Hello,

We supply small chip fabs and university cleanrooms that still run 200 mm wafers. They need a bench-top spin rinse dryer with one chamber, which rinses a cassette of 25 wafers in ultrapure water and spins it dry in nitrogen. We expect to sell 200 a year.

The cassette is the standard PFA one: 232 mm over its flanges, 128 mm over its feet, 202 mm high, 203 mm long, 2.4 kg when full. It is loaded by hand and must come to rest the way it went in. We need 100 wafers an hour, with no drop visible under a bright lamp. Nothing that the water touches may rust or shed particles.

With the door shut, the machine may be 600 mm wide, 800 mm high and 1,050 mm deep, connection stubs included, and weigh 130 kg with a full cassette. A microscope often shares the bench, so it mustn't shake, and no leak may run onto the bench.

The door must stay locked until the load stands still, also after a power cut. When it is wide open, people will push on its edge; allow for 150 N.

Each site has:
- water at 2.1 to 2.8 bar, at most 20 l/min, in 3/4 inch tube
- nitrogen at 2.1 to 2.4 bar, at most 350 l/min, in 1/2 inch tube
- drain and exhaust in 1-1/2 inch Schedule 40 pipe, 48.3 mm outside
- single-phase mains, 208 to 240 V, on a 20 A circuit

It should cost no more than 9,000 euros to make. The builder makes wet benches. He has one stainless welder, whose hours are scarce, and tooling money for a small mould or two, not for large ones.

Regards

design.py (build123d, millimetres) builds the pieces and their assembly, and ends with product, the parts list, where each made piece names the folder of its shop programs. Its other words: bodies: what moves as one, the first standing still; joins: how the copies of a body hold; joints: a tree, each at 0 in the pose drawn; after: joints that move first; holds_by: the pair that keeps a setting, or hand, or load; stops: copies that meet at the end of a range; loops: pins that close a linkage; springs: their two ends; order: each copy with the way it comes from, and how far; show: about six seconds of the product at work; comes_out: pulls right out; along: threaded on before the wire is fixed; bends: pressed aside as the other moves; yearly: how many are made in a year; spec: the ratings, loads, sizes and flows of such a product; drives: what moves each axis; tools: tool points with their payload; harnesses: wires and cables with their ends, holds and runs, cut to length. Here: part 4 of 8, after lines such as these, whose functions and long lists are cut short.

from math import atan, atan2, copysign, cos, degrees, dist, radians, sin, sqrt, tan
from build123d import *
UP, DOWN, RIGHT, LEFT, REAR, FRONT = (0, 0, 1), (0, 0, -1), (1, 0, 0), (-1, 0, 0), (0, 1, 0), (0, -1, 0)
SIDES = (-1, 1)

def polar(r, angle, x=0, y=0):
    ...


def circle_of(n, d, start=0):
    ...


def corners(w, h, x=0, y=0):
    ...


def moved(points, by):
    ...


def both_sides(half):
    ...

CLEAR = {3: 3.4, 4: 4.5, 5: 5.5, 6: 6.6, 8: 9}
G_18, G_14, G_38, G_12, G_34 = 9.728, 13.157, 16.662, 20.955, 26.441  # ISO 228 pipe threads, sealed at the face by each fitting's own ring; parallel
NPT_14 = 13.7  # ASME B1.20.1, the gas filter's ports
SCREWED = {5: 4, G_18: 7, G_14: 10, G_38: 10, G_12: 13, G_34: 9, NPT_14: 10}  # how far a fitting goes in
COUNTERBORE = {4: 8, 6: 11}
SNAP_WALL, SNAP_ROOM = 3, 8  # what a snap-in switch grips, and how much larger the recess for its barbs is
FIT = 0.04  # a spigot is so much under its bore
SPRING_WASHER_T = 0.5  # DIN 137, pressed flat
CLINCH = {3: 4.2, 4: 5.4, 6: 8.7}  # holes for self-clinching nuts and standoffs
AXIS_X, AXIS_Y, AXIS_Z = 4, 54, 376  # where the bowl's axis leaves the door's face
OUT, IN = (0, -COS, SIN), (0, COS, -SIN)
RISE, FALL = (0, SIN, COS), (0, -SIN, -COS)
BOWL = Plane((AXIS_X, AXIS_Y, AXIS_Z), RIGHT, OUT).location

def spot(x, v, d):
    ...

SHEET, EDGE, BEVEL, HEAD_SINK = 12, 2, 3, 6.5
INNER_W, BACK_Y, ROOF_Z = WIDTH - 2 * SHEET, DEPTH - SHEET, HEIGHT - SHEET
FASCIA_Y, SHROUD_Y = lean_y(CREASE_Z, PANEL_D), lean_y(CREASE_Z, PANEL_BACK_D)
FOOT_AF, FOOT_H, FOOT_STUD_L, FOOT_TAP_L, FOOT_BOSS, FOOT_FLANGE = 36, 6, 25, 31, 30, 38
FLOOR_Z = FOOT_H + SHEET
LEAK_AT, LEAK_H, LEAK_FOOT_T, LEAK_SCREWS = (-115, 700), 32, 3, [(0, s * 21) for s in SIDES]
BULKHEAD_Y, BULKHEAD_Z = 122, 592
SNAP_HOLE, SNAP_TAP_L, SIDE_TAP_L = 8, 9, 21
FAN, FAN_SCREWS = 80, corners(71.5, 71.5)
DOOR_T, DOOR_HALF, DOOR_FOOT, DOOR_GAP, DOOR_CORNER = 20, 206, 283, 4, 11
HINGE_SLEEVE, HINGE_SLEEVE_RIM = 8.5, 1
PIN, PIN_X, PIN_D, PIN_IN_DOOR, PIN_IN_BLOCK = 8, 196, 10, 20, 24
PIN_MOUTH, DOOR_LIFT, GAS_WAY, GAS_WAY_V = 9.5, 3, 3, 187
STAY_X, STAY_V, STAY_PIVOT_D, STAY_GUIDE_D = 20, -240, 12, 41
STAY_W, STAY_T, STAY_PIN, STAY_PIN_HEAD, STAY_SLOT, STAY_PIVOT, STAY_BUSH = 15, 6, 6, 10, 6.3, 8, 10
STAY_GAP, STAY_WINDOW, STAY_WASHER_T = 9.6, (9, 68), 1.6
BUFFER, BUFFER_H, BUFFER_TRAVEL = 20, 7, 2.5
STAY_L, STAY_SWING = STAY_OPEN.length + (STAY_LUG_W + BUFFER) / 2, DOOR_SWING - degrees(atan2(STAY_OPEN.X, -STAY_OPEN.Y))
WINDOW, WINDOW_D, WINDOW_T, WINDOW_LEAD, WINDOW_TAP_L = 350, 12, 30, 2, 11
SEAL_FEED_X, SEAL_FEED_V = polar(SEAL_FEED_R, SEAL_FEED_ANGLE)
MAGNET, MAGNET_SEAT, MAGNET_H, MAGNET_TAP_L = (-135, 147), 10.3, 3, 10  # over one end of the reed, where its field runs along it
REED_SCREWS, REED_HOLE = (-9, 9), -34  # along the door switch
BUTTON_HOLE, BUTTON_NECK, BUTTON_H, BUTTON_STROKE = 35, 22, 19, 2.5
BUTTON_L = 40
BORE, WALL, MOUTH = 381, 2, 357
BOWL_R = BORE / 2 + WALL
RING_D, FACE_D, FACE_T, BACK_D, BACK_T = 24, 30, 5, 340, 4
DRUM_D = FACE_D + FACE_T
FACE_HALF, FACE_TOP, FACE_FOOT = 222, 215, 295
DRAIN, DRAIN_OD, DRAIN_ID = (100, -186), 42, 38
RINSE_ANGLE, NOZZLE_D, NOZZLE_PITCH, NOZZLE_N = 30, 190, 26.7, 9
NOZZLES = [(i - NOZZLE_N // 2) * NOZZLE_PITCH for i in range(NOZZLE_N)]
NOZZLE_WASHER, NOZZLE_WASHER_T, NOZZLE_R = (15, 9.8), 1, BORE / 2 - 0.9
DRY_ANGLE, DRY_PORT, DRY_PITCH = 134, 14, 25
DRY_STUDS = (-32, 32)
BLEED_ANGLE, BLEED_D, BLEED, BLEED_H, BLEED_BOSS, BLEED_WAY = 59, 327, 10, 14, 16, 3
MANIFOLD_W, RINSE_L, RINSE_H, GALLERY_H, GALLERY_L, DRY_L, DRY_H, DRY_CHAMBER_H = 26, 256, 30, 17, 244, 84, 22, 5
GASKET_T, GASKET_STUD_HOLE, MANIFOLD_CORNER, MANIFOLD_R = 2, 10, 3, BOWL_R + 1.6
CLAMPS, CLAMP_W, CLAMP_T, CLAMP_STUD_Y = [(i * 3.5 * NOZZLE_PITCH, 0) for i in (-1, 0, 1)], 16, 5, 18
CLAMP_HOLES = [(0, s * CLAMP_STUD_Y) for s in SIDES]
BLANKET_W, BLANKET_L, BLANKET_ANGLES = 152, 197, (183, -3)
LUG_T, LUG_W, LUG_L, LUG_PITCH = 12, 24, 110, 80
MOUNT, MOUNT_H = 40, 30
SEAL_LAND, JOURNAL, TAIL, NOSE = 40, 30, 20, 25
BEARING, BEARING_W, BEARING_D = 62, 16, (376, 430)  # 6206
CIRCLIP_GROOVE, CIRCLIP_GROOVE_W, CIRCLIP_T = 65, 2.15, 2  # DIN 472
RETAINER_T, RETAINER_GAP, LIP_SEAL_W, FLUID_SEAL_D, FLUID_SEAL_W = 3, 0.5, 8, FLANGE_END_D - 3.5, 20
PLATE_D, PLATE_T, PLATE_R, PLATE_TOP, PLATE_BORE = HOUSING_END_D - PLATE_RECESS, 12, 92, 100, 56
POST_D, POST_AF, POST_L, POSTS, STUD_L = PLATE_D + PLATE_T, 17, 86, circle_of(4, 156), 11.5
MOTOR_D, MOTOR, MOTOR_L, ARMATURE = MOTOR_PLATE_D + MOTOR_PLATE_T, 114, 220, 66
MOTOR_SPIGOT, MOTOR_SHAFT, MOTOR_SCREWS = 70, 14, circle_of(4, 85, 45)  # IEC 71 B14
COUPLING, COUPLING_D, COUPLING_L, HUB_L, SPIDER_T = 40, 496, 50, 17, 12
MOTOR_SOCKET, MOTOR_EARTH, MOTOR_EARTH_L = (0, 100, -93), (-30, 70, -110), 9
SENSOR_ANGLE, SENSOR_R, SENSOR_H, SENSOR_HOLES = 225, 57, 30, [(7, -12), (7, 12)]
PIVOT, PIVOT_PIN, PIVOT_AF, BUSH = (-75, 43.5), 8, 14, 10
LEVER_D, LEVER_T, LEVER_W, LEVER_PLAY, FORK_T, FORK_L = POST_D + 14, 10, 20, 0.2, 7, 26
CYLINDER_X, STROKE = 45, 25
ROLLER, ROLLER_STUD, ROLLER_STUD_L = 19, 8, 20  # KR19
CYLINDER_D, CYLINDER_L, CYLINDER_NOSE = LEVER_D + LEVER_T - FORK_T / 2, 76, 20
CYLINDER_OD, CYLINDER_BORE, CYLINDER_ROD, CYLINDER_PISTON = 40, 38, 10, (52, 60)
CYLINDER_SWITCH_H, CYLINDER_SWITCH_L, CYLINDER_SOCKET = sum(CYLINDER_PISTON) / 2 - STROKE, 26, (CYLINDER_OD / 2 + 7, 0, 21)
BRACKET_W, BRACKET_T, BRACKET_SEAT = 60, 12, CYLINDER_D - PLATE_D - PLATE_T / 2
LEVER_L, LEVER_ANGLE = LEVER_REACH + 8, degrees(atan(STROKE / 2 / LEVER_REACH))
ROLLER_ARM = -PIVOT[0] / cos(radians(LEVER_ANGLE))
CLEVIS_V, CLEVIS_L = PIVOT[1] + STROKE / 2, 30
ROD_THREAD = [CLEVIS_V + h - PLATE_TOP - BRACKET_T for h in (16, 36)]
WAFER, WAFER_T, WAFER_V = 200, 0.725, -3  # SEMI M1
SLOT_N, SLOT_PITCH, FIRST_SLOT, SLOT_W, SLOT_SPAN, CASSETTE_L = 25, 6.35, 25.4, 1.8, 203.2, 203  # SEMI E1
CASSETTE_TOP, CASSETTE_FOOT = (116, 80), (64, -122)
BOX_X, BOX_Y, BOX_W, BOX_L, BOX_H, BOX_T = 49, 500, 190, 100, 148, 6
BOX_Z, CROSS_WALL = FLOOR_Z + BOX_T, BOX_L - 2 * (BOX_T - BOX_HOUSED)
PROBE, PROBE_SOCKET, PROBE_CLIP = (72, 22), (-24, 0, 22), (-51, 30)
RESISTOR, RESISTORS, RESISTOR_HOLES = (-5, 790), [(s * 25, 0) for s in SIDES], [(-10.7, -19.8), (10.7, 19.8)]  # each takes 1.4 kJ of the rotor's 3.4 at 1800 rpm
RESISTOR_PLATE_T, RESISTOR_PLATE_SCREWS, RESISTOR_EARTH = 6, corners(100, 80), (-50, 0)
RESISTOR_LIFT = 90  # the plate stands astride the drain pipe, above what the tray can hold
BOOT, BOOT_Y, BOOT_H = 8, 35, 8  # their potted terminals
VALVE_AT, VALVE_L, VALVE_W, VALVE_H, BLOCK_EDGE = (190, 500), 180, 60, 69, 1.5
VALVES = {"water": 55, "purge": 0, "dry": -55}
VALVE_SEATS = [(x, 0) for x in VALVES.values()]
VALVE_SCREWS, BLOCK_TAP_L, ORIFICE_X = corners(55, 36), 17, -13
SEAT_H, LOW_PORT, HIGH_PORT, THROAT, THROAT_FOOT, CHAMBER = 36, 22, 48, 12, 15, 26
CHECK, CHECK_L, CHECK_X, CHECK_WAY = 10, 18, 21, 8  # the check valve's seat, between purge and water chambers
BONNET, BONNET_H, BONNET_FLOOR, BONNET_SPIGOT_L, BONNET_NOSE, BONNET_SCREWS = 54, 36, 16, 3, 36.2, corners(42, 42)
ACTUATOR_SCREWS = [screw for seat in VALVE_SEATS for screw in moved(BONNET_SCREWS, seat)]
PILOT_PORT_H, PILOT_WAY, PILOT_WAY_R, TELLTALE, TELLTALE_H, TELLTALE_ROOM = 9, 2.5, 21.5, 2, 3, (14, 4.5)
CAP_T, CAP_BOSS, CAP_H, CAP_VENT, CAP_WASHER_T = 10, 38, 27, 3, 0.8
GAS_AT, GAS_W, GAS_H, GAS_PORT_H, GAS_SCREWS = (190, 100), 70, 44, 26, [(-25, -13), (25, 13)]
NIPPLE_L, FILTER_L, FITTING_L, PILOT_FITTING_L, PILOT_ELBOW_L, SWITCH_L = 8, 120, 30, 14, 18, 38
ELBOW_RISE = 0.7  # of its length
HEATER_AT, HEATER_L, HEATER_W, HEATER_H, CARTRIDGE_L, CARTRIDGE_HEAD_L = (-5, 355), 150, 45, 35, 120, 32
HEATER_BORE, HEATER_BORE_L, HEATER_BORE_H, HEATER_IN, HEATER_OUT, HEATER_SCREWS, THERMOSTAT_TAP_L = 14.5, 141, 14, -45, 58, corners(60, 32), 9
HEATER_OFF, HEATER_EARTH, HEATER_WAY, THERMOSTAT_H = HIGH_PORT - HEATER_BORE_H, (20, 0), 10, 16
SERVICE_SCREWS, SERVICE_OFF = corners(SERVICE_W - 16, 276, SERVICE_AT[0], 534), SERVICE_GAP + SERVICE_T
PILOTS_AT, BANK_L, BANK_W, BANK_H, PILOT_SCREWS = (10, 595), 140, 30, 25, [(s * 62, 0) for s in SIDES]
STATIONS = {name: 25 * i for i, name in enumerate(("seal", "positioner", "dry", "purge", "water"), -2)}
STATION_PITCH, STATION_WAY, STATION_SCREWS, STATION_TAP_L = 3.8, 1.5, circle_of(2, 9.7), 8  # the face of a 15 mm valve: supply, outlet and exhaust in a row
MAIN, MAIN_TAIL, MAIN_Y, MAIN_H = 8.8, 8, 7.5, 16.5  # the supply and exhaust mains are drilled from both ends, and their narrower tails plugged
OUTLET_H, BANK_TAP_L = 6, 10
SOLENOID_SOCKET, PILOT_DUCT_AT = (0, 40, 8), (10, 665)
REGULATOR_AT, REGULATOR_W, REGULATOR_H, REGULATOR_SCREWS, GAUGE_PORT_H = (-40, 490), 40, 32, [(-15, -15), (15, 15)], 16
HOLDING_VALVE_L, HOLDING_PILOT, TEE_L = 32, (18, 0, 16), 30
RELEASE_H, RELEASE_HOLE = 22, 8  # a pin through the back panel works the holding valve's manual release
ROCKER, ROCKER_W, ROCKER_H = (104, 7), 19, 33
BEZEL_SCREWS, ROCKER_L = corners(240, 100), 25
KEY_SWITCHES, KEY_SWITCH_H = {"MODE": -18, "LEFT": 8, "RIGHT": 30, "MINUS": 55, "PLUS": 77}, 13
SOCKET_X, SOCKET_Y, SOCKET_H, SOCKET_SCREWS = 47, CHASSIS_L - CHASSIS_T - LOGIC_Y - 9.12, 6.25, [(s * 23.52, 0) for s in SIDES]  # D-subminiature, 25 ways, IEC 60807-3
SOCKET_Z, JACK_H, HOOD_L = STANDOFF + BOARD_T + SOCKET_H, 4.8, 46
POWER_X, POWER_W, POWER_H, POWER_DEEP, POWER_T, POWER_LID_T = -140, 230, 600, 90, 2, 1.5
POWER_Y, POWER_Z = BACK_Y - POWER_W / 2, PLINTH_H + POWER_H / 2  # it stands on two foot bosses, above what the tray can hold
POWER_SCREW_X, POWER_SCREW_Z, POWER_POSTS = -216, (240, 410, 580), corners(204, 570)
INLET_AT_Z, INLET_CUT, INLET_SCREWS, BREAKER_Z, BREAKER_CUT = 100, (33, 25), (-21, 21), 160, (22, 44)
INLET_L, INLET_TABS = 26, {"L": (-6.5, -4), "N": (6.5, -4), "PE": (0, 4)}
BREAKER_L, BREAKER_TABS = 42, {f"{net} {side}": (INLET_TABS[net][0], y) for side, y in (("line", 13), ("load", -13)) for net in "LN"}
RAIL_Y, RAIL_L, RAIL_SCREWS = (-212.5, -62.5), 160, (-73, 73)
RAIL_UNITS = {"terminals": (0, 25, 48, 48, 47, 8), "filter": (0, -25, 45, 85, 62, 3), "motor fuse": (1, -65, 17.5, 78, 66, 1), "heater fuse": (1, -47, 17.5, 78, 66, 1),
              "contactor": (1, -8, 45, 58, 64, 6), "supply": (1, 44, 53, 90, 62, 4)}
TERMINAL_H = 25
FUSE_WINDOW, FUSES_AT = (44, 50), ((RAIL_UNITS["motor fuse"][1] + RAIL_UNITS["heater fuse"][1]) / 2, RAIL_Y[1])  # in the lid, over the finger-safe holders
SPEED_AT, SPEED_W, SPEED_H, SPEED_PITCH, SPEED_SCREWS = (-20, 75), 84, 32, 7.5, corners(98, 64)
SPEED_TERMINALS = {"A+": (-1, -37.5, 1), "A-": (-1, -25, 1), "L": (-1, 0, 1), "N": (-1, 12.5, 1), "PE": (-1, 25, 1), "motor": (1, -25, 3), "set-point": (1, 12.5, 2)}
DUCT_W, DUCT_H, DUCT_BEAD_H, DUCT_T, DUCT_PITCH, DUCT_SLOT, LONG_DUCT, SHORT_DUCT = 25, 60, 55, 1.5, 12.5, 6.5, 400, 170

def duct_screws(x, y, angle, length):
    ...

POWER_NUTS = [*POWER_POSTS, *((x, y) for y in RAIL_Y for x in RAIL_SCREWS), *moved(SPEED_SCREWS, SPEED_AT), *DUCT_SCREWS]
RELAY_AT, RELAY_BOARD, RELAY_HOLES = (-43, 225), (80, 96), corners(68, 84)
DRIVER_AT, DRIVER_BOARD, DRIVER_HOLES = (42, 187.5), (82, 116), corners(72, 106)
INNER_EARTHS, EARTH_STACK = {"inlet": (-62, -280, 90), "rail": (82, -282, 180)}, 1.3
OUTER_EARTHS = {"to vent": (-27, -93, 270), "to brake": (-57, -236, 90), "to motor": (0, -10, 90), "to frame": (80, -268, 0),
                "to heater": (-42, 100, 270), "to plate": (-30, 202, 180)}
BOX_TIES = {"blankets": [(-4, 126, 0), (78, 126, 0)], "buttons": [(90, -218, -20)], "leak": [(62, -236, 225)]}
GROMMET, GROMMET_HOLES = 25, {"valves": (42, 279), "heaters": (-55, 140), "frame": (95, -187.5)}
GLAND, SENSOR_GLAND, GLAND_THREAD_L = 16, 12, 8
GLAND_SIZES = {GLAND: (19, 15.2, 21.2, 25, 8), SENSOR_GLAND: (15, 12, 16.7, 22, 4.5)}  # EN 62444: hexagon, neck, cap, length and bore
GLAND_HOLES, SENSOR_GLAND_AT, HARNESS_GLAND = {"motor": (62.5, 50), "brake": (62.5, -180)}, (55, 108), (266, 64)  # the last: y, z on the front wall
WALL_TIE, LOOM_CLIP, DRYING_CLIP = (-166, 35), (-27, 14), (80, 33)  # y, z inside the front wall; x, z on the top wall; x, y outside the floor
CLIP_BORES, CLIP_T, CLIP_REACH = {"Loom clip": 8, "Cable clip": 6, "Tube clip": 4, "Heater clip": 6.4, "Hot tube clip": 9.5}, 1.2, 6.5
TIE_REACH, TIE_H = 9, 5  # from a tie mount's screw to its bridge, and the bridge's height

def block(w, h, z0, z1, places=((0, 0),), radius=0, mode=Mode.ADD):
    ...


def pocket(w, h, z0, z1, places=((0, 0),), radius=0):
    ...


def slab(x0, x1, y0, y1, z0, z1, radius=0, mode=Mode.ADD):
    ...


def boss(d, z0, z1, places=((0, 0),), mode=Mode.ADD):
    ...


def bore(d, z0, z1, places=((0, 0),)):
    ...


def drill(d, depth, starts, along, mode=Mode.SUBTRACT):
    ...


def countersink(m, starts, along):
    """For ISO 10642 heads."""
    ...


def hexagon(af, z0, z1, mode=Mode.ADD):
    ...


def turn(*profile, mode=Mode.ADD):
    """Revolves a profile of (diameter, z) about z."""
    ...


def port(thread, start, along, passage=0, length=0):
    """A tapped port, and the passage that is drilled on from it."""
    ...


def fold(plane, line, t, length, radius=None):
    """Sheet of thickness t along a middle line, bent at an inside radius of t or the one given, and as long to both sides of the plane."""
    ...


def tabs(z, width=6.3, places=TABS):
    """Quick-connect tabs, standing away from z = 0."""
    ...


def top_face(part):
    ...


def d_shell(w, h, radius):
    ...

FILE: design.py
# ---- Power box
def make_power_box():
    t, w, h, mid = POWER_T, (POWER_W - POWER_T) / 2, (POWER_H - POWER_T) / 2, POWER_DEEP / 2
    with BuildPart() as p:
        fold(Plane.XZ, [(-w, POWER_DEEP), (-w, t / 2), (w, t / 2), (w, POWER_DEEP)], t, POWER_H - 5 * t)
        fold(Plane.YZ, [(-h, POWER_DEEP), (-h, t / 2), (h, t / 2), (h, POWER_DEEP)], t, POWER_W - 5 * t)
        bore(CLINCH[4], 0, t, [*POWER_NUTS, DRYING_CLIP, *((x, y) for ties in BOX_TIES.values() for x, y, _ in ties)])
        drill(CLINCH[4], t, [(POWER_W / 2, *WALL_TIE)], LEFT)
        drill(CLINCH[4], t, [(LOOM_CLIP[0], POWER_H / 2, LOOM_CLIP[1])], FRONT)
        bore(4, 0, t, [(x, y) for x, y, _ in (INNER_EARTHS | OUTER_EARTHS).values()])
        bore(CLINCH[3], 0, t, moved(RELAY_HOLES, RELAY_AT) + moved(DRIVER_HOLES, DRIVER_AT))
        bore(GROMMET, 0, t, GROMMET_HOLES.values())
        bore(GLAND + 0.3, 0, t, GLAND_HOLES.values())
        bore(SENSOR_GLAND + 0.3, 0, t, [SENSOR_GLAND_AT])
        drill(GLAND + 0.3, t, [(POWER_W / 2, *HARNESS_GLAND)], LEFT)
        drill(CLINCH[4], t, [(-POWER_W / 2, z - POWER_Z, POWER_X - POWER_SCREW_X) for z in POWER_SCREW_Z], RIGHT)
        with BuildSketch(Plane.YZ.offset(-POWER_W / 2)):
            for z, (wide, high) in ((INLET_AT_Z, INLET_CUT), (BREAKER_Z, BREAKER_CUT)):
                with Locations((z - POWER_Z, mid)):
                    RectangleRounded(high + 6, wide + 6, 3)
        extrude(amount=t, mode=Mode.SUBTRACT)
    return p.part


def make_power_lid():
    with BuildPart() as p:
        block(POWER_W - 1, POWER_H - 1, 0, POWER_LID_T, radius=4)
        bore(CLEAR[4], 0, POWER_LID_T, POWER_POSTS)
        pocket(4, 50, 0, POWER_LID_T, [(x, y) for x in range(-60, 61, 12) for y in (-140, 90, 225)], 1.5)
        pocket(*FUSE_WINDOW, 0, POWER_LID_T, [FUSES_AT], 4)
    return p.part


# ---- Standard parts
def shank(m, length):
    tip = min(0.12 * m, 0.6)
    turn((0, 0), (m, 0), (m, tip - length), (m - 2 * tip, -length), (0, -length))


def make_cap_screw(m, length):
    head, key = {3: (5.5, 2.5), 4: (7, 3), 5: (8.5, 4), 6: (10, 5), 8: (13, 6)}[m]
    with BuildPart() as p:
        shank(m, length)
        turn((0, 0), (head, 0), (head, 0.9 * m), (0.9 * head, m), (0, m))
        hexagon(key, 0.45 * m, m, Mode.SUBTRACT)
    return p.part


def make_button_screw(m, length):
    r = {3: 5.7, 4: 7.6, 5: 9.5, 6: 10.5}[m] / 2
    with BuildPart() as p:
        shank(m, length)
        with BuildSketch(Plane.XZ):
            with BuildLine():
                Polyline((0.4 * m, 0.55 * m), (0, 0.55 * m), (0, 0), (r, 0), (r, 0.08 * m))
                RadiusArc((r, 0.08 * m), (0.4 * m, 0.55 * m), -1.1 * m)
            make_face()
        revolve(axis=Axis.Z)
        hexagon(0.6 * m, 0.2 * m, m, Mode.SUBTRACT)
    return p.part


def make_countersunk_screw(m, length):
    with BuildPart() as p:
        shank(m, length)
        turn((0, 0), (2.24 * m, 0), (m, -0.62 * m), (0, -0.62 * m))
        hexagon(0.625 * m, -0.44 * m, 0, Mode.SUBTRACT)
    return p.part


def make_set_screw(m, length):
    with BuildPart() as p:
        shank(m, length)
        hexagon(m / 2, -0.4 * length, 0, Mode.SUBTRACT)
    return p.part


def make_nut(m, af, high):
    with BuildPart() as p:
        hexagon(af, 0, high)
        bore(m, 0, high)
    return p.part


def make_insert_nut():
    with BuildPart() as p:
        hexagon(8, 0, 4.7)
        turn((0, 4.7), (7.5, 4.7), (6.4, 6.2), (0, 6.2))
        bore(5, 0, 6.2)
    return p.part


def make_hex_spacer(m, af, length, stud):
    with BuildPart() as p:
        hexagon(af, 0, length)
        shank(m, stud)
        bore(m, length - 2.5 * m, length)
    return p.part


def make_clinch_nut(m):
    body, high = {3: (6.3, 1.5), 4: (7.9, 2), 6: (11, 4)}[m]
    with BuildPart() as p:
        turn((m, high), (body, high), (body, 0), (CLINCH[m], 0), (CLINCH[m], -0.9), (m, -0.9))
    return p.part


def make_clinch_stud():
    with BuildPart() as p:
        boss(4, 0, 10)
    return p.part


def make_clip(name):
    """A P-clip, its screw at the origin and its loop along y."""
    d = CLIP_BORES[name]
    axis = [(d / 2 + CLIP_REACH, -5, d / 2 + CLIP_T)]
    with BuildPart() as p:
        block(10, 10, 0, 2 * CLIP_T, radius=4)
        block(d / 2 + CLIP_REACH + 1, 10, 0, 2 * CLIP_T, [((d / 2 + CLIP_REACH + 1) / 2, 0)])
        drill(d + 2, 10, axis, REAR, Mode.ADD)
        drill(d, 10, axis, REAR)
        bore(CLEAR[4], 0, 2 * CLIP_T)
    return p.part


def make_tie_mount():
    """Its screw at the origin; the loom lies along x on its bridge."""
    bridge = [(TIE_REACH, 0)]
    with BuildPart() as p:
        slab(-5, TIE_REACH + 4, -5, 5, 0, 2 * CLIP_T, 1)
        block(8, 10, 0, TIE_H, bridge, 1)
        pocket(5, 10, 1, TIE_H - 1.5, bridge)
        bore(CLEAR[4], 0, 2 * CLIP_T)
    return p.part


def make_magnet():
    with BuildPart() as p:
        boss(10, 0, MAGNET_H)
        bore(CLEAR[3], 0, MAGNET_H)
        countersink(3, [(0, 0, 0)], UP)
    return p.part


def make_weld_stud(length, aside=0):
    """As welded, so far beside a radius of the bowl and parallel to it: its foot has melted to a collar on the wall's curve."""
    foot = sqrt(BOWL_R ** 2 - aside ** 2)
    with BuildPart() as p:
        turn((0, -1), (9, -1), (9, 0.6), (6.5, 1), (5, 1), (5, length - 0.5), (4, length), (0, length))
        drill(2 * (BOWL_R - FIT), 20, [(-10, -aside, -foot)], RIGHT)
    return p.part


def make_o_ring(inner, cord):
    with BuildPart() as p:
        Torus((inner + cord) / 2, cord / 2)
    return p.part


def make_e_clip(size):
    with BuildPart() as p:
        boss(size + 6, 0, 0.7)
        bore(size, 0, 0.7)
        pocket(6, size - 0.8, 0, 0.7, [(3, 0)])
    return p.part


def make_circlip():
    with BuildPart() as p:
        boss(CIRCLIP_GROOVE, 0, CIRCLIP_T)
        bore(56.5, 0, CIRCLIP_T, [(0, 1.25)])
        boss(7, 0, CIRCLIP_T, [(s * 11, 25) for s in SIDES])
        bore(2.5, 0, CIRCLIP_T, [(s * 11, 25) for s in SIDES])
        pocket(16, BEARING, 0, CIRCLIP_T, [(0, BEARING / 2)])
    return p.part


def make_hinge_sleeve():
    top = FACE_D - HEAD_SINK
    with BuildPart() as p:
        boss(HINGE_SLEEVE - 0.1, 0, top)
        boss(COUNTERBORE[6] - 0.2, top - HINGE_SLEEVE_RIM, top)
        bore(CLEAR[6], 0, top)
    return p.part


def make_key(width, high, length):
    with BuildPart() as p:
        with BuildSketch():
            SlotOverall(length, width)
        extrude(amount=high)
    return p.part


def make_lock_nut():
    with BuildPart() as p:
        turn((JOURNAL, 0), (38, 0), (45, -2), (45, -7), (JOURNAL, -7))
        pocket(5, 5, -7, 0, circle_of(4, 46))
    return p.part


def make_fitting(thread, af, passage, length=FITTING_L, neck=0):
    with BuildPart() as p:
        shank(thread, SCREWED[thread])
        if neck:
            boss(af - 1, 0, neck)
        hexagon(af, neck, neck + 0.25 * length)
        boss(0.8 * af, neck, neck + length)
        boss(af, neck + 0.4 * length, neck + 0.95 * length)
        bore(passage, -SCREWED[thread], neck + length)
    return p.part


def make_elbow(thread, af, passage, length=FITTING_L):
    knee = [(0, 0, ELBOW_RISE * length)]
    with BuildPart() as p:
        shank(thread, SCREWED[thread])
        hexagon(af, 0, 0.25 * length)
        block(0.7 * af, 0.7 * af, 0, knee[0][2] + 0.4 * af, radius=1)
        drill(0.6 * af, length, knee, RIGHT, Mode.ADD)
        drill(0.85 * af, length / 2, [(0.45 * length, 0, knee[0][2])], RIGHT, Mode.ADD)
        bore(passage, -SCREWED[thread], knee[0][2] + 0.6 * passage)
        drill(passage + 0.2, length, knee, RIGHT)
    return p.part


def make_pilot_tee():
    with BuildPart() as p:
        add(make_elbow(G_18, 13, 2.5, PILOT_ELBOW_L))
        turn((0, 17), (8, 17), (8, 20), (11, 20), (11, TEE_L), (0, TEE_L))
        bore(2.5, 0, TEE_L)
    return p.part


def make_silencer():
    with BuildPart() as p:
        shank(G_18, SCREWED[G_18])
        hexagon(13, 0, 4)
        turn((0, 4), (11, 4), (8, 18), (0, 18))
        bore(5, -SCREWED[G_18], 15)
    return p.part


def make_blanking_plug():
    with BuildPart() as p:
        shank(G_18, SCREWED[G_18])
        turn((0, 0), (13, 0), (13, 2.5), (12, 3), (0, 3))
        hexagon(5, -2, 3, Mode.SUBTRACT)
    return p.part


def make_nipple():
    end = SCREWED[G_14]
    with BuildPart() as p:
        boss(G_14, -end, 0)
        boss(NPT_14, NIPPLE_L, NIPPLE_L + end)
        hexagon(17, 0, NIPPLE_L)
        bore(7, -end, NIPPLE_L + end)
    return p.part


def make_seal_elbow(tail=5):
    with BuildPart() as p:
        shank(tail, 5)
        boss(7, 0, 7)
        drill(3, 10, [(0, 0, 4)], RIGHT, Mode.ADD)
        bore(2, -5, 5)
        drill(1.6, 10, [(0, 0, 4)], RIGHT)
    return p.part


def make_grommet(d, t):
    with BuildPart() as p:
        turn((d - 4, 2), (d + 2, 2), (d + 4, 0), (d, 0), (d, -t), (d + 2, -t), (d - 1, -t - 2), (d - 4, -t - 2))
    return p.part


def make_gland(m):
    af, neck, cap, length, seal = GLAND_SIZES[m]
    with BuildPart() as p:
        boss(m, -GLAND_THREAD_L, 0)
        turn((0, 0), (neck, 0), (neck, 5.5), (cap, 5.5), (cap, length - 6), (neck, length), (0, length))
        hexagon(af, 0, 3.5)
        bore(seal, -GLAND_THREAD_L, length)
    return p.part


def make_earth_lug():
    with BuildPart() as p:
        boss(9, 0, 0.8)
        block(5, 5, 0, 0.8, [(6, 0)])
        drill(5.5, 9, [(7, 0, 2.6)], RIGHT, Mode.ADD)
        bore(4.3, 0, 0.8)
    return p.part


def make_snap_stud():
    reach = BULKHEAD_Y - FASCIA_Y
    with BuildPart() as p:
        shank(4, 6)
        turn((0, 0), (11, 0), (11, reach - SHEET), (SNAP_HOLE - 0.2, reach - SHEET), (SNAP_HOLE - 0.2, reach - 0.1), (SNAP_HOLE + 1, reach + 0.5), (5, reach + 5), (0, reach + 5))
        pocket(2.5, 12, reach - SHEET + 1, reach + 5)
    return p.part


def make_hose_clamp():
    with BuildPart() as p:
        boss(DRAIN_OD + 9.6, -4.5, 4.5)
        block(18, 8, -4.5, 4.5, [(0, DRAIN_OD / 2 + 7)])
        bore(DRAIN_OD + 8, -4.5, 4.5)
    return p.part


# ---- Bought units, to their catalogue sizes
def make_levelling_foot():
    """Its whole pad is the hexagon, which a thin spanner reaches under the cabinet."""
    with BuildPart() as p:
        shank(10, FOOT_STUD_L)
        hexagon(FOOT_AF, 0, FOOT_H)
    return p.part


def make_leak_switch():
    with BuildPart() as p:
        block(14, 54, 0, LEAK_FOOT_T, radius=6)
        turn((0, 0), (30, 0), (30, LEAK_H - 8), (10, LEAK_H - 6), (8, LEAK_H), (0, LEAK_H))
        pocket(30, 12, 0, 2)  # lets the water under its float
        bore(CLEAR[4], 0, LEAK_FOOT_T, LEAK_SCREWS)
    return p.part


def make_isolator():
    with BuildPart() as p:
        turn((0, 0), (MOUNT, 0), (MOUNT, 3), (MOUNT - 4, 7), (MOUNT - 4, MOUNT_H - 7), (MOUNT, MOUNT_H - 3), (MOUNT, MOUNT_H), (0, MOUNT_H))
        bore(8, 0, 10)
        bore(8, MOUNT_H - 10, MOUNT_H)
    return p.part


def make_door_bumper():
    with BuildPart() as p:
        shank(4, FACE_T)
        turn((0, 0), (12, 0), (10, FACE_D - DOOR_T), (0, FACE_D - DOOR_T))
    return p.part


def make_drain_hose():
    with BuildPart() as p:
        with BuildLine() as path:
            FilletPolyline(Vector(OUT) * 30, (0, 0, 0), (0, 30, 0), radius=60)
        with BuildSketch(Plane(Vector(OUT) * 30, RIGHT, OUT)):
            Circle(DRAIN_OD / 2 + 4)
            Circle(DRAIN_OD / 2 - 0.5, mode=Mode.SUBTRACT)
        sweep(path=path.wire())
    return p.part


def make_blanket(thermostats):
    half = degrees(BLANKET_W / BOWL_R) / 2
    with BuildPart() as p:
        with BuildSketch():
            Circle(BOWL_R + 2)
            Circle(BOWL_R, mode=Mode.SUBTRACT)
            Polygon((0, 0), polar(BORE, -half), polar(BORE, half), align=None, mode=Mode.INTERSECT)
        extrude(amount=BLANKET_L / 2, both=True)
        block(6, 20, -BLANKET_L / 2, 25 - BLANKET_L / 2, [(BOWL_R + 4, 0)])
        if thermostats:
            drill(18, 9, [(BOWL_R + 1, 0, s * 25) for s in SIDES], RIGHT, Mode.ADD)
        else:
            boss(6, -12, 12, [(BOWL_R + 3.5, 0)])  # thermal fuse
    return p.part


def make_motor_case():
    with BuildPart() as p:
        turn((0, 2.5), (MOTOR_SPIGOT - 0.04, 2.5), (MOTOR_SPIGOT - 0.04, 0), (105, 0), (105, -14), (MOTOR, -18), (MOTOR, 6 - MOTOR_L), (MOTOR - 12, -MOTOR_L), (0, -MOTOR_L))
        drill(24, MOTOR + 12, [(-MOTOR / 2 - 6, 0, 30 - MOTOR_L)], RIGHT, Mode.ADD)  # brush caps
        block(60, 30, MOTOR_SOCKET[2] - 28, MOTOR_SOCKET[2] + 28, [(0, MOTOR / 2 + 10)], 3)  # terminal box
        block(40, 20, MOTOR_SOCKET[2] - 22, MOTOR_SOCKET[2] + 22, [(0, MOTOR / 2 - 5)])
        drill(17, 20, [MOTOR_SOCKET], FRONT, Mode.ADD)  # M17 power socket
        drill(14, 10, [MOTOR_SOCKET], FRONT)
        drill(2, 10, [(x, MOTOR_SOCKET[1] - 1, MOTOR_SOCKET[2] + z) for x, z in circle_of(4, 7)], FRONT, Mode.ADD)
        bore(MOTOR_SHAFT + 0.1, 10 - MOTOR_L, 2.5)
        bore(ARMATURE + 2, 48 - MOTOR_L, -33)
        bore(6, -12, 0, MOTOR_SCREWS)
        drill(4, MOTOR_EARTH_L, [MOTOR_EARTH], RIGHT)
    return p.part


def make_motor_shaft():
    with BuildPart() as p:
        boss(MOTOR_SHAFT, 10 - MOTOR_L, 30)
        boss(ARMATURE, 50 - MOTOR_L, -35)
    return p.part


def jaws(n, start, z0, z1):
    """Sectors of 30 degrees round the coupling's middle hole."""
    with BuildSketch(Plane.XY.offset(z0)) as s:
        with PolarLocations(0, n, start):
            Polygon((0, 0), polar(COUPLING, -15), polar(COUPLING, 15), align=None)
        Circle(COUPLING / 2, mode=Mode.INTERSECT)
        Circle(11, mode=Mode.SUBTRACT)
    extrude(s.sketch, z1 - z0, dir=UP)


def make_coupling_hub(shaft):
    with BuildPart() as p:
        boss(COUPLING, 0, HUB_L)
        jaws(3, 30, HUB_L, (COUPLING_L + SPIDER_T) / 2)
        bore(shaft, 0, HUB_L)
        pocket(COUPLING / 2, 1.5, 0, HUB_L, [(COUPLING / 4, 0)])
        drill(10, COUPLING, [(14.5, 5, HUB_L / 2)], REAR)
        drill(8.5, 5, [(14.5, 5, HUB_L / 2)], REAR, Mode.ADD)  # clamp screw
        drill(5, 10, [(14.5, 5, HUB_L / 2)], FRONT, Mode.ADD)
    return p.part


def make_coupling_spider():
    with BuildPart() as p:
        boss(22, -SPIDER_T / 2, SPIDER_T / 2)
        jaws(6, 0, -SPIDER_T / 2, SPIDER_T / 2)
        bore(18, -SPIDER_T / 2, SPIDER_T / 2)
    return p.part


def make_follower_stud():
    with BuildPart() as p:
        shank(ROLLER_STUD, ROLLER_STUD_L)
        turn((0, 0), (15, 0), (15, 0.5), (10, 0.5), (10, 11.7), (15, 11.7), (15, 12.2), (0, 12.2))
        hexagon(4, 9, 12.2, Mode.SUBTRACT)
    return p.part


def make_cylinder_case():
    gland, (low, high) = CYLINDER_ROD + 0.1, CYLINDER_PISTON
    with BuildPart() as p:
        turn((gland, -BRACKET_T), (CYLINDER_NOSE, -BRACKET_T), (CYLINDER_NOSE, 0), (CYLINDER_OD, 0), (CYLINDER_OD, CYLINDER_L - 2), (CYLINDER_OD - 4, CYLINDER_L),
             (0, CYLINDER_L), (0, high), (CYLINDER_BORE, high), (CYLINDER_BORE, low - STROKE), (gland, low - STROKE))
        port(G_18, (0, 0, CYLINDER_L), DOWN, 2, CYLINDER_L - high)
    return p.part


def make_cylinder_rod():
    with BuildPart() as p:
        boss(8, *ROD_THREAD)
        boss(CYLINDER_ROD, ROD_THREAD[1], CYLINDER_PISTON[0])
        boss(CYLINDER_BORE - 0.1, *CYLINDER_PISTON)
    return p.part


def make_cylinder_switch():
    """Shuts at the end of the stroke, which the piston reaches only with the roller in the cam's notch."""
    half = CYLINDER_SWITCH_L / 2
    with BuildPart() as p:
        boss(CYLINDER_OD + 1.2, -4, 4)  # band
        block(12, 9, -half, half, [(CYLINDER_OD / 2 + 5.5, 0)], 1)
        drill(8, 8, [CYLINDER_SOCKET], DOWN, Mode.ADD)  # M8 socket, IEC 61076-2-104
        drill(5.5, 7, [CYLINDER_SOCKET], DOWN)
        bore(CYLINDER_OD, -half, half)
    return p.part


def make_clevis():
    with BuildPart() as p:
        block(16, 16, -10, CLEVIS_L)
        pocket(16, 8, -10, 16)
        drill(8, 16, [(0, -8, 0)], REAR, Mode.ADD)
        bore(8, 16, CLEVIS_L)
    return p.part


def make_seal_regulator():
    half, top = REGULATOR_W / 2, REGULATOR_H
    with BuildPart() as p:
        block(REGULATOR_W, REGULATOR_W, 0, top, radius=3)
        turn((0, top), (30, top), (22, top + 16), (16, top + 16), (16, top + 20), (24, top + 20), (24, top + 34), (20, top + 36), (0, top + 36))
        port(5, (0, half, OUTLET_H), FRONT)  # inlet
        drill(9, half + 10, [(0, 0, GAUGE_PORT_H)], RIGHT, Mode.ADD)  # outlet
        port(G_18, (-half, 0, GAUGE_PORT_H), RIGHT)
        bore(CLEAR[4], 0, top, REGULATOR_SCREWS)
    return p.part


def make_holding_valve():
    """Lets the door seal vent only while the positioner has pressure: the door stays locked if the power fails while the rotor turns."""
    with BuildPart() as p:
        add(make_fitting(5, 10, 2, HOLDING_VALVE_L))
        drill(8, HOLDING_PILOT[0] - 2, [HOLDING_PILOT], LEFT, Mode.ADD)
        drill(2.5, 10, [HOLDING_PILOT], LEFT)
        drill(5, 6, [(-3, 0, RELEASE_H)], LEFT, Mode.ADD)  # manual release
    return p.part


def make_gas_filter():
    with BuildPart() as p:
        hexagon(22, 0, FILTER_L)
        turn((0, 14), (26, 14), (38, 20), (38, FILTER_L - 20), (26, FILTER_L - 14), (0, FILTER_L - 14))
        bore(10, 0, FILTER_L)
        bore(NPT_14, 0, 13)
        bore(NPT_14, FILTER_L - 13, FILTER_L)
    return p.part


def make_pressure_switch():
    with BuildPart() as p:
        shank(G_18, SCREWED[G_18])
        hexagon(14, 0, 7)
        boss(28, 7, SWITCH_L)
        tabs(SWITCH_L)
    return p.part


def make_cartridge_heater():
    with BuildPart() as p:
        shank(G_12, SCREWED[G_12])
        boss(12.7, -CARTRIDGE_L, 0)
        hexagon(24, 0, 10)
        boss(19, 10, CARTRIDGE_HEAD_L - 10)
        boss(12, 10, CARTRIDGE_HEAD_L)  # M12 power socket, IEC 61076-2-111: the plug comes off before the cartridge is unscrewed
        bore(9, CARTRIDGE_HEAD_L - 9, CARTRIDGE_HEAD_L)
    return p.part


def make_gas_thermostat():
    with BuildPart() as p:
        shank(4, 6)
        hexagon(17, 0, 4)
        boss(16, 4, THERMOSTAT_H)
        tabs(THERMOSTAT_H)
    return p.part


def make_pilot_valve():
    with BuildPart() as p:
        block(15, 18, 0, 14, radius=1)
        slab(-7.5, 7.5, 8, 32, 0.5, 17, 1.5)  # coil
        with Locations(Plane(SOLENOID_SOCKET, RIGHT, FRONT)):  # JST XH socket, 2 ways
            Box(9.5, 8, 8, align=(Align.CENTER, Align.CENTER, Align.MIN))
            Box(7.5, 6, 5, align=(Align.CENTER, Align.CENTER, Align.MIN), mode=Mode.SUBTRACT)
        boss(3, -4, 0, STATION_SCREWS)
        boss(5, 14, 16, STATION_SCREWS)
        boss(3, 14, 15, [(0, -5)])  # manual override
        bore(STATION_WAY, 0, 6, [(0, i * STATION_PITCH) for i in (-1, 0, 1)])
    return p.part


def make_resistivity_probe():
    with BuildPart() as p:
        shank(G_34, SHEET)
        boss(13, 12 - BOX_H - SHEET, 0)
        hexagon(30, 0, 10)
        boss(22, 10, 32)
        drill(8, -PROBE_SOCKET[0], [PROBE_SOCKET], RIGHT, Mode.ADD)  # M8 socket, IEC 61076-2-104
        drill(5.5, 7, [PROBE_SOCKET], RIGHT)
    return p.part


def make_button_body():
    with BuildPart() as p:
        turn((0, -BUTTON_L), (BUTTON_NECK, -BUTTON_L), (BUTTON_NECK, 0), (30, 0), (30, BUTTON_H - 1), (28, BUTTON_H), (24.3, BUTTON_H), (24.3, 14), (26.3, 14),
             (26.3, 12 - BUTTON_STROKE), (0, 12 - BUTTON_STROKE))
        tabs(-BUTTON_L, 2.8)
    return p.part


def make_button_cap():
    with BuildPart() as p:
        turn((0, 12), (26, 12), (26, 14), (24, 14), (24, BUTTON_H), (22, BUTTON_H + 1), (0, BUTTON_H + 1))
    return p.part


def make_door_switch():
    with BuildPart() as p:
        block(32, 15, 0, 5, radius=1)
        bore(CLEAR[3], 0, 5, [(u, 0) for u in REED_SCREWS])
    return p.part


def make_rocker_body():
    with BuildPart() as p:
        block(ROCKER_W + 4, ROCKER_H + 4, 0, 2, radius=2)
        block(ROCKER_W - 0.2, ROCKER_H - 0.2, -ROCKER_L, 0, radius=2.5)
        tabs(-ROCKER_L, 4.8)
        block(8, ROCKER_H + 1, -SNAP_WALL - 2, -SNAP_WALL)  # snap barbs
        pocket(15.4, 30, -8, 2)
        drill(3.1, 17.4, [(-8.7, 0, 0)], RIGHT)
    return p.part


def make_rocker_paddle():
    with BuildPart() as p:
        with BuildSketch(Plane.YZ):
            Polygon((-13, -3), (13, 0), (14, 7.5), (0, 4), (-14, 3), align=None)
        extrude(amount=7.5, both=True)
        drill(3, 17.2, [(-8.6, 0, 0)], RIGHT, Mode.ADD)
    return p.part


def make_key_switch():
    with BuildPart() as p:
        block(6, 6, 0, 3.5)
        boss(1, 3.5, 4, corners(4.2, 4.2))
        turn((0, 3.5), (3.5, 3.5), (3, KEY_SWITCH_H), (0, KEY_SWITCH_H))
    return p.part


def make_harness_socket():
    """The face of its flange lies in z = 0."""
    with BuildPart() as p:
        block(53, 2 * SOCKET_H, -4, 0)
        block(40, 10, -13, -4, [(0, 5 - SOCKET_H)])
        block(53, 2.5, -13, -4, [(0, 1.25 - SOCKET_H)])
        extrude(d_shell(39, 7.9, 2), 6)
        for ways, y in ((13, 1.42), (12, -1.42)):
            bore(1.1, 1, 6, [(2.77 * (i - (ways - 1) / 2), y) for i in range(ways)])
        bore(3, -4, 0, SOCKET_SCREWS)
    return p.part


def make_jack_screw():
    with BuildPart() as p:
        hexagon(4.8, 0, JACK_H)
        shank(3, 5)
        bore(3, 1, JACK_H)
    return p.part


def make_harness_plug():
    """With its hood and two thumb screws; the face of its flange lies in z = 0."""
    with BuildPart() as p:
        with BuildSketch(Plane.XZ):
            Polygon(*both_sides([(27.5, 0), (27.5, 6), (20, 6), (20, 22), (8, HOOD_L - 8)]), align=None)
        extrude(amount=7.5, both=True)
        boss(13, HOOD_L - 8, HOOD_L)
        extrude(d_shell(40.5, 9.2, 2.6), 5.9, dir=DOWN)
        extrude(d_shell(39.5, 8.3, 2.2), 5.9, dir=DOWN, mode=Mode.SUBTRACT)
        boss(3, -3, 0, SOCKET_SCREWS)
        boss(5.5, 6, 30, SOCKET_SCREWS)
    return p.part


def make_mains_inlet():
    with BuildPart() as p:
        block(52, 32, 0, 3, radius=6)
        block(INLET_CUT[0] - 0.6, INLET_CUT[1] - 0.6, -INLET_L, 0, radius=3)
        pocket(29, 21, -19, 3, radius=3)
        block(5, 2, -19, -4, INLET_TABS.values())
        tabs(-INLET_L, places=INLET_TABS.values())
        bore(CLEAR[3], 0, 3, [(x, 0) for x in INLET_SCREWS])
    return p.part


def make_breaker():
    w, h = BREAKER_CUT
    with BuildPart() as p:
        block(w + 4, h + 4, 0, 2, radius=2)
        block(w - 6, h - 12, 2, 6, radius=2)
        block(w - 0.2, h - 0.2, -BREAKER_L, 0, radius=3)
        tabs(-BREAKER_L, places=BREAKER_TABS.values())
        block(8, h + 1, -SNAP_WALL - 2, -SNAP_WALL)  # snap barbs
    return p.part

def make_fan():
    with BuildPart() as p:
        block(FAN, FAN, 0, 25, radius=4)
        bore(FAN - 4, 0, 25)
        boss(32, 0, 23)
        block(FAN - 2, 4, 0, 3)
        block(4, FAN - 2, 0, 3)
        with PolarLocations(25, 7):
            with Locations(Location((0, 0, 13), (40, 0, 0))):
                Box(22, 20, 1.2)
        bore(4, 0, 25, FAN_SCREWS)
    return p.part


def make_brake_resistor():
    with BuildPart() as p:
        block(29, 50, 0, 3)
        block(15, 50, 0, 16)
        fillet(top_face(p).edges().filter_by(Axis.Y), 5)
        drill(BOOT, 2 * BOOT_Y, [(0, -BOOT_Y, BOOT_H)], REAR, Mode.ADD)
        bore(CLEAR[3], 0, 3, RESISTOR_HOLES)
    return p.part


def make_din_rail():
    with BuildPart() as p:
        block(RAIL_L, 27, 0, 7.5)
        block(RAIL_L, 35, 6.5, 7.5)
        pocket(RAIL_L, 25, 1, 7.5)
        bore(CLEAR[4], 0, 1, [(x, 0) for x in RAIL_SCREWS])
    return p.part


def along_duct(length, *half):
    """Extrudes a section, of which one half is given, along x."""
    with BuildSketch(Plane.YZ) as s:
        Polygon(*half, *((-y, z) for y, z in reversed(half)), align=None)
    extrude(s.sketch, length / 2, both=True)


def make_duct(length, junctions=()):
    """Its fingers are broken out where another duct joins."""
    y, top, bead, slots = DUCT_W / 2, DUCT_H - 1.2, DUCT_BEAD_H, int(length / 2 / DUCT_PITCH - 0.5)
    with BuildPart() as p:
        along_duct(length, (y, 0), (y, top - 10), (y - 2, top - 8), (y - 2, bead), (y - 1, bead), (y - 1, top - 0.5), (y - 1.5, top), (y - 3.2, top), (y - 3.2, top - 8.8),
                   (y - DUCT_T, top - 10.5), (y - DUCT_T, DUCT_T))
        pocket(DUCT_SLOT, DUCT_W, 8, top, [(i * DUCT_PITCH, 0) for i in range(-slots, slots + 1)])
        for x in junctions:
            pocket(2 * DUCT_PITCH + 1, DUCT_W, 8, top, [(x, 0)])
        bore(CLEAR[4], 0, DUCT_T, duct_screws(0, 0, 0, length))
    return p.part


def make_duct_cover(length):
    y, top, bead = DUCT_W / 2, DUCT_H - 1.2, DUCT_BEAD_H
    with BuildPart() as p:
        along_duct(length, (y - 1, top), (y - 1, bead), (y - 1.8, bead), (y - 1.8, bead - 1.5), (y - 0.8, bead - 3.5), (y, bead - 3.5), (y, DUCT_H))
    return p.part


def terminals_of(unit):
    _, _, w, _, _, poles = RAIL_UNITS[unit]
    return [(w - 2) * ((i + 0.5) / poles - 0.5) for i in range(poles)]


def make_rail_unit(unit):
    """A housing that clips on a rail of EN 60715, with a step at each end for its terminals."""
    _, _, w, h, deep, _ = RAIL_UNITS[unit]
    step, terminals = 0.65 * deep, terminals_of(unit)
    with BuildPart() as p:
        block(w, h, 4.5, step)
        block(w, h / 2, step, deep)
        pocket(w, 35, 6.5, 7.5)
        pocket(w, 33.8, 4.5, 6.5)
        wells = [(x, s * (h / 2 - 6)) for x in terminals for s in SIDES]
        bore(4.6, step - 2, step, wells)
        pocket(0.8, 4, step - 3, step, wells)
        for s in SIDES:
            drill(4.5, 3, [(x, s * h / 2, TERMINAL_H) for x in terminals], (0, -s, 0))
    return p.part


def make_speed_controller():
    with BuildPart() as p:
        block(110, 92, 0, 3)
        block(SPEED_W, 88, 3, SPEED_H)
        block(110, 3, 0, 36, [(0, 44.5)])
        bore(CLEAR[4], 0, 3, SPEED_SCREWS)
        for side, middle, poles in SPEED_TERMINALS.values():
            row = [middle + SPEED_PITCH * (i - (poles - 1) / 2) for i in range(poles)]
            bore(4.6, SPEED_H - 2, SPEED_H, [(side * (SPEED_W / 2 - 6), y) for y in row])
            drill(4.5, 3, [(side * SPEED_W / 2, y, TERMINAL_H) for y in row], (-side, 0, 0))
    return p.part


def make_lip_seal():
    with BuildPart() as p:
        turn((BEARING + 0.3, 0), (BEARING + 0.3, -LIP_SEAL_W), (SEAL_LAND + 2, -LIP_SEAL_W), (SEAL_LAND - 0.6, -2.5), (SEAL_LAND + 1, -1), (SEAL_LAND + 5, -1), (SEAL_LAND + 7, -5),
             (BEARING - 6, -5), (BEARING - 6, 0))
    return p.part


# ---- The load
def make_cassette():
    (top_x, top_v), (foot_x, foot_v) = CASSETTE_TOP, CASSETTE_FOOT
    slot_x, vee = SLOT_SPAN / 2, WAFER / sqrt(2) - WAFER_V  # the wafers lie in a vee of 90 degrees
    with BuildPart() as p:
        with BuildSketch():
            Polygon((top_x, top_v), (top_x, top_v - 5), (105, top_v - 5), (105, -45), (foot_x, -86), (foot_x, foot_v), (foot_x - 5, foot_v), (foot_x - 5, -75), (94, -40),
                    (94, top_v), align=None)
            mirror(about=Plane.YZ)
        extrude(amount=CASSETTE_L, dir=UP)
        block(WAFER, 20, 0, 6, [(0, WAFER_V)])  # H-bar
        with BuildSketch(Plane.XY.offset(CASSETTE_L)):
            Polygon(*both_sides([(foot_x - 2, -82), (100, -44), (100, top_v - 15)]), align=None)
        extrude(amount=4, dir=DOWN)
        block(80, 5, CASSETTE_L, CASSETTE_L + 18, [(0, 45)])  # grip
        with BuildSketch(*[Plane.XY.offset(FIRST_SLOT + i * SLOT_PITCH) for i in range(SLOT_N)]):
            Polygon(*both_sides([(40, 40 - vee), (slot_x, slot_x - vee), (slot_x, top_v)]), align=None)
        extrude(amount=SLOT_W / 2, both=True, mode=Mode.SUBTRACT)
    return p.part


def make_wafer():
    with BuildPart() as p:
        with BuildSketch():
            Circle(WAFER / 2)
            with Locations((0, WAFER / 2 + 1)):
                RegularPolygon(2, 4, mode=Mode.SUBTRACT)
        extrude(amount=WAFER_T)
    return p.part


# ---- Places
def facing(point, way, x_way):
    return Plane(point, x_way, way).location


def at(x, v, d, angle=0):
    """On the bowl, z toward the front."""
    return BOWL * Pos(x, v, -d) * Rot(0, 0, angle)


def on_bowl(angle, r, d):
    """On the bowl's wall, z outward and x toward the front."""
    return BOWL * facing((*polar(r, angle), -d), (*polar(1, angle), 0), UP)


def on_back(x, z, off=0):
    """On the inner face of the back panel."""
    return facing((x, BACK_Y - off, z), FRONT, RIGHT)


def sideways(x):
    return facing((x, 0, 0), RIGHT, REAR)


def by_cheek(side, v, d):
    return facing(spot(side * (FACE_HALF - LUG_T / 2), v, d), RIGHT, IN)


def on_cheeks(bolts, off, way=1):
    """So far outside the inner faces of the frame's cheeks, z outward or inward."""
    return [facing((AXIS_X + s * (FACE_HALF + off), y, z), (way * s, 0, 0), UP) for s in SIDES for y, z in bolts]


def spread(place, points, z=0, turned=Location()):
    return [place * Pos(x, y, z) * turned for x, y in points]


def on_washers(places, t=SPRING_WASHER_T):
    return [place * Pos(0, 0, t) for place in places]


def outside(x, y, angle=0):
    """On the outer face of the power box's floor."""
    return POWER * Pos(x, y) * Rot(0, 0, angle) * FLIP


def on_clips(places):
    return [place * Pos(0, 0, 2 * CLIP_T) for place in places]


FLIP = Rot(180, 0, 0)
RINSE, DRYING = on_bowl(RINSE_ANGLE, MANIFOLD_R, NOZZLE_D), on_bowl(DRY_ANGLE, MANIFOLD_R, NOZZLE_D)
NOZZLE_PLACES = [on_bowl(RINSE_ANGLE, NOZZLE_R, NOZZLE_D + u) * FLIP * Rot(0, 0, 90) for u in NOZZLES]
CLAMP_PLACES = spread(RINSE, CLAMPS, RINSE_H)
RINSE_STUDS = [place * Pos(0, CLAMP_STUD_Y) for angle in (0, 180) for place in spread(RINSE, CLAMPS, sqrt(BOWL_R ** 2 - CLAMP_STUD_Y ** 2) - MANIFOLD_R, Rot(0, 0, angle))]
MANIFOLD_WASHERS = spread(DRYING, [(u, 0) for u in DRY_STUDS], DRY_H) + [place for clamp in CLAMP_PLACES for place in spread(clamp, CLAMP_HOLES, CLAMP_T)]
LEVER = at(*PIVOT, LEVER_D, LEVER_ANGLE)
FOLLOWER = LEVER * Pos(ROLLER_ARM, 0, 0)
BRACKET = facing(spot(CYLINDER_X, PLATE_TOP, CYLINDER_D), RISE, RIGHT)
CYLINDER, CLEVIS = BRACKET * Pos(0, 0, BRACKET_T), BRACKET * Pos(0, 0, CLEVIS_V - PLATE_TOP)
CYLINDER_SWITCH = CYLINDER * Pos(0, 0, CYLINDER_SWITCH_H) * Rot(0, 0, 150)
SENSOR = at(*polar(SENSOR_R, SENSOR_ANGLE), POST_D, SENSOR_ANGLE) * FLIP
VALVE_BLOCK, GAS_BLOCK, HEATER = on_back(*VALVE_AT) * Rot(0, 0, 90), on_back(*GAS_AT), on_back(*HEATER_AT, HEATER_OFF) * Rot(0, 0, 180)
PILOTS, REGULATOR, PILOT_DUCT = [on_back(*where, SERVICE_OFF) for where in (PILOTS_AT, REGULATOR_AT, PILOT_DUCT_AT)]
SOLENOIDS = {name: PILOTS * Pos(x, 0, BANK_H) for name, x in STATIONS.items()}
OUTLETS = {name: PILOTS * facing((x, -BANK_W / 2, OUTLET_H), FRONT, RIGHT) for name, x in STATIONS.items()}
SILENCER, PILOT_INLET, *MAIN_PLUGS = [PILOTS * facing((s * BANK_L / 2, s * y, MAIN_H), (s, 0, 0), UP) for y in (MAIN_Y, -MAIN_Y) for s in SIDES]
ACTUATORS = spread(VALVE_BLOCK, VALVE_SEATS, VALVE_H)
ACTUATOR_FITTINGS = [place * facing((0, BONNET / 2, PILOT_PORT_H), REAR, UP) for place in ACTUATORS]
CAP_WASHERS = spread(VALVE_BLOCK, ACTUATOR_SCREWS, VALVE_H + BONNET_H + CAP_T)
NIPPLE = GAS_BLOCK * facing((0, GAS_H / 2, GAS_PORT_H), REAR, RIGHT)
PRESSURE_SWITCHES = [GAS_BLOCK * Pos(0, 0, GAS_H), REGULATOR * facing((-REGULATOR_W / 2, 0, GAUGE_PORT_H), LEFT, UP)]
CARTRIDGE = HEATER * facing((-HEATER_L / 2, 0, HEATER_BORE_H), LEFT, UP)
RINSE_FITTING, RINSE_ELBOW = RINSE * facing((-RINSE_L / 2, 0, GALLERY_H), LEFT, REAR), VALVE_BLOCK * facing((VALVE_L / 2, 0, HIGH_PORT), RIGHT, UP)
GAS_FITTINGS = [HEATER * Pos(HEATER_OUT, 0, HEATER_H), HEATER * facing((HEATER_IN, -HEATER_W / 2, HEATER_BORE_H), FRONT, RIGHT)]
THERMOSTAT, FLOW_SWITCH = spread(HEATER, [(0, 0), (HEATER_IN, 0)], HEATER_H, Rot(0, 0, 180))
DRYING_FITTING = VALVE_BLOCK * facing((VALVES["dry"], VALVE_W / 2, HIGH_PORT), REAR, LEFT)
DRYING_ELBOWS = [DRYING * Pos(0, 0, DRY_H) * Rot(0, 0, 180), VALVE_BLOCK * facing((-VALVE_L / 2, 0, LOW_PORT), LEFT, UP)]  # bowl, inlet of the valve block
FILTER_FITTING = NIPPLE * Pos(0, 0, NIPPLE_L + FILTER_L) * Rot(0, 0, -90)
CHECK_VALVE = VALVE_BLOCK * facing((CHECK_X, 0, HIGH_PORT), RIGHT, UP)
PILOT_ELBOWS = [on_bowl(BLEED_ANGLE, BOWL_R + BLEED_H, BLEED_D) * Rot(0, 0, 180), GAS_BLOCK * facing((-GAS_W / 2, 0, GAS_PORT_H), LEFT, REAR)]
PILOT_TEE, HOLDING_VALVE = CYLINDER * Pos(0, 0, CYLINDER_L) * Rot(0, 0, 90), REGULATOR * facing((0, REGULATOR_W / 2, OUTLET_H), REAR, UP)
ORIFICE = VALVE_BLOCK * facing((ORIFICE_X, VALVE_W / 2, LOW_PORT), REAR, UP)
STEM_ELBOW = at(SEAL_FEED_X, SEAL_FEED_V, WINDOW_D)
SEAL_ELBOWS = [at(PIN_X, SEAL_FEED_V, DOOR_T, 180) * FLIP, at(PIN_X, GAS_WAY_V, DRUM_D, -90) * FLIP]  # door, faceplate
STAY, STAY_GUIDE = [facing(spot(STAY_X, STAY_V, d), RISE, IN) for d in (STAY_PIVOT_D, STAY_GUIDE_D)]
STAY_TAIL = STAY * Pos(STAY_L, 0)
STAY_PINS = [STAY_GUIDE * Pos(0, 0, STAY_GAP / 2 + FACE_T), STAY_TAIL * Pos(0, 0, STAY_T / 2 + BUFFER_H)]
DRAIN_BOX, BRAKE = Pos(BOX_X, BOX_Y, BOX_Z), Pos(*RESISTOR, FLOOR_Z + RESISTOR_LIFT + RESISTOR_PLATE_T)
LEAK_SWITCH = Pos(*LEAK_AT, FLOOR_Z)
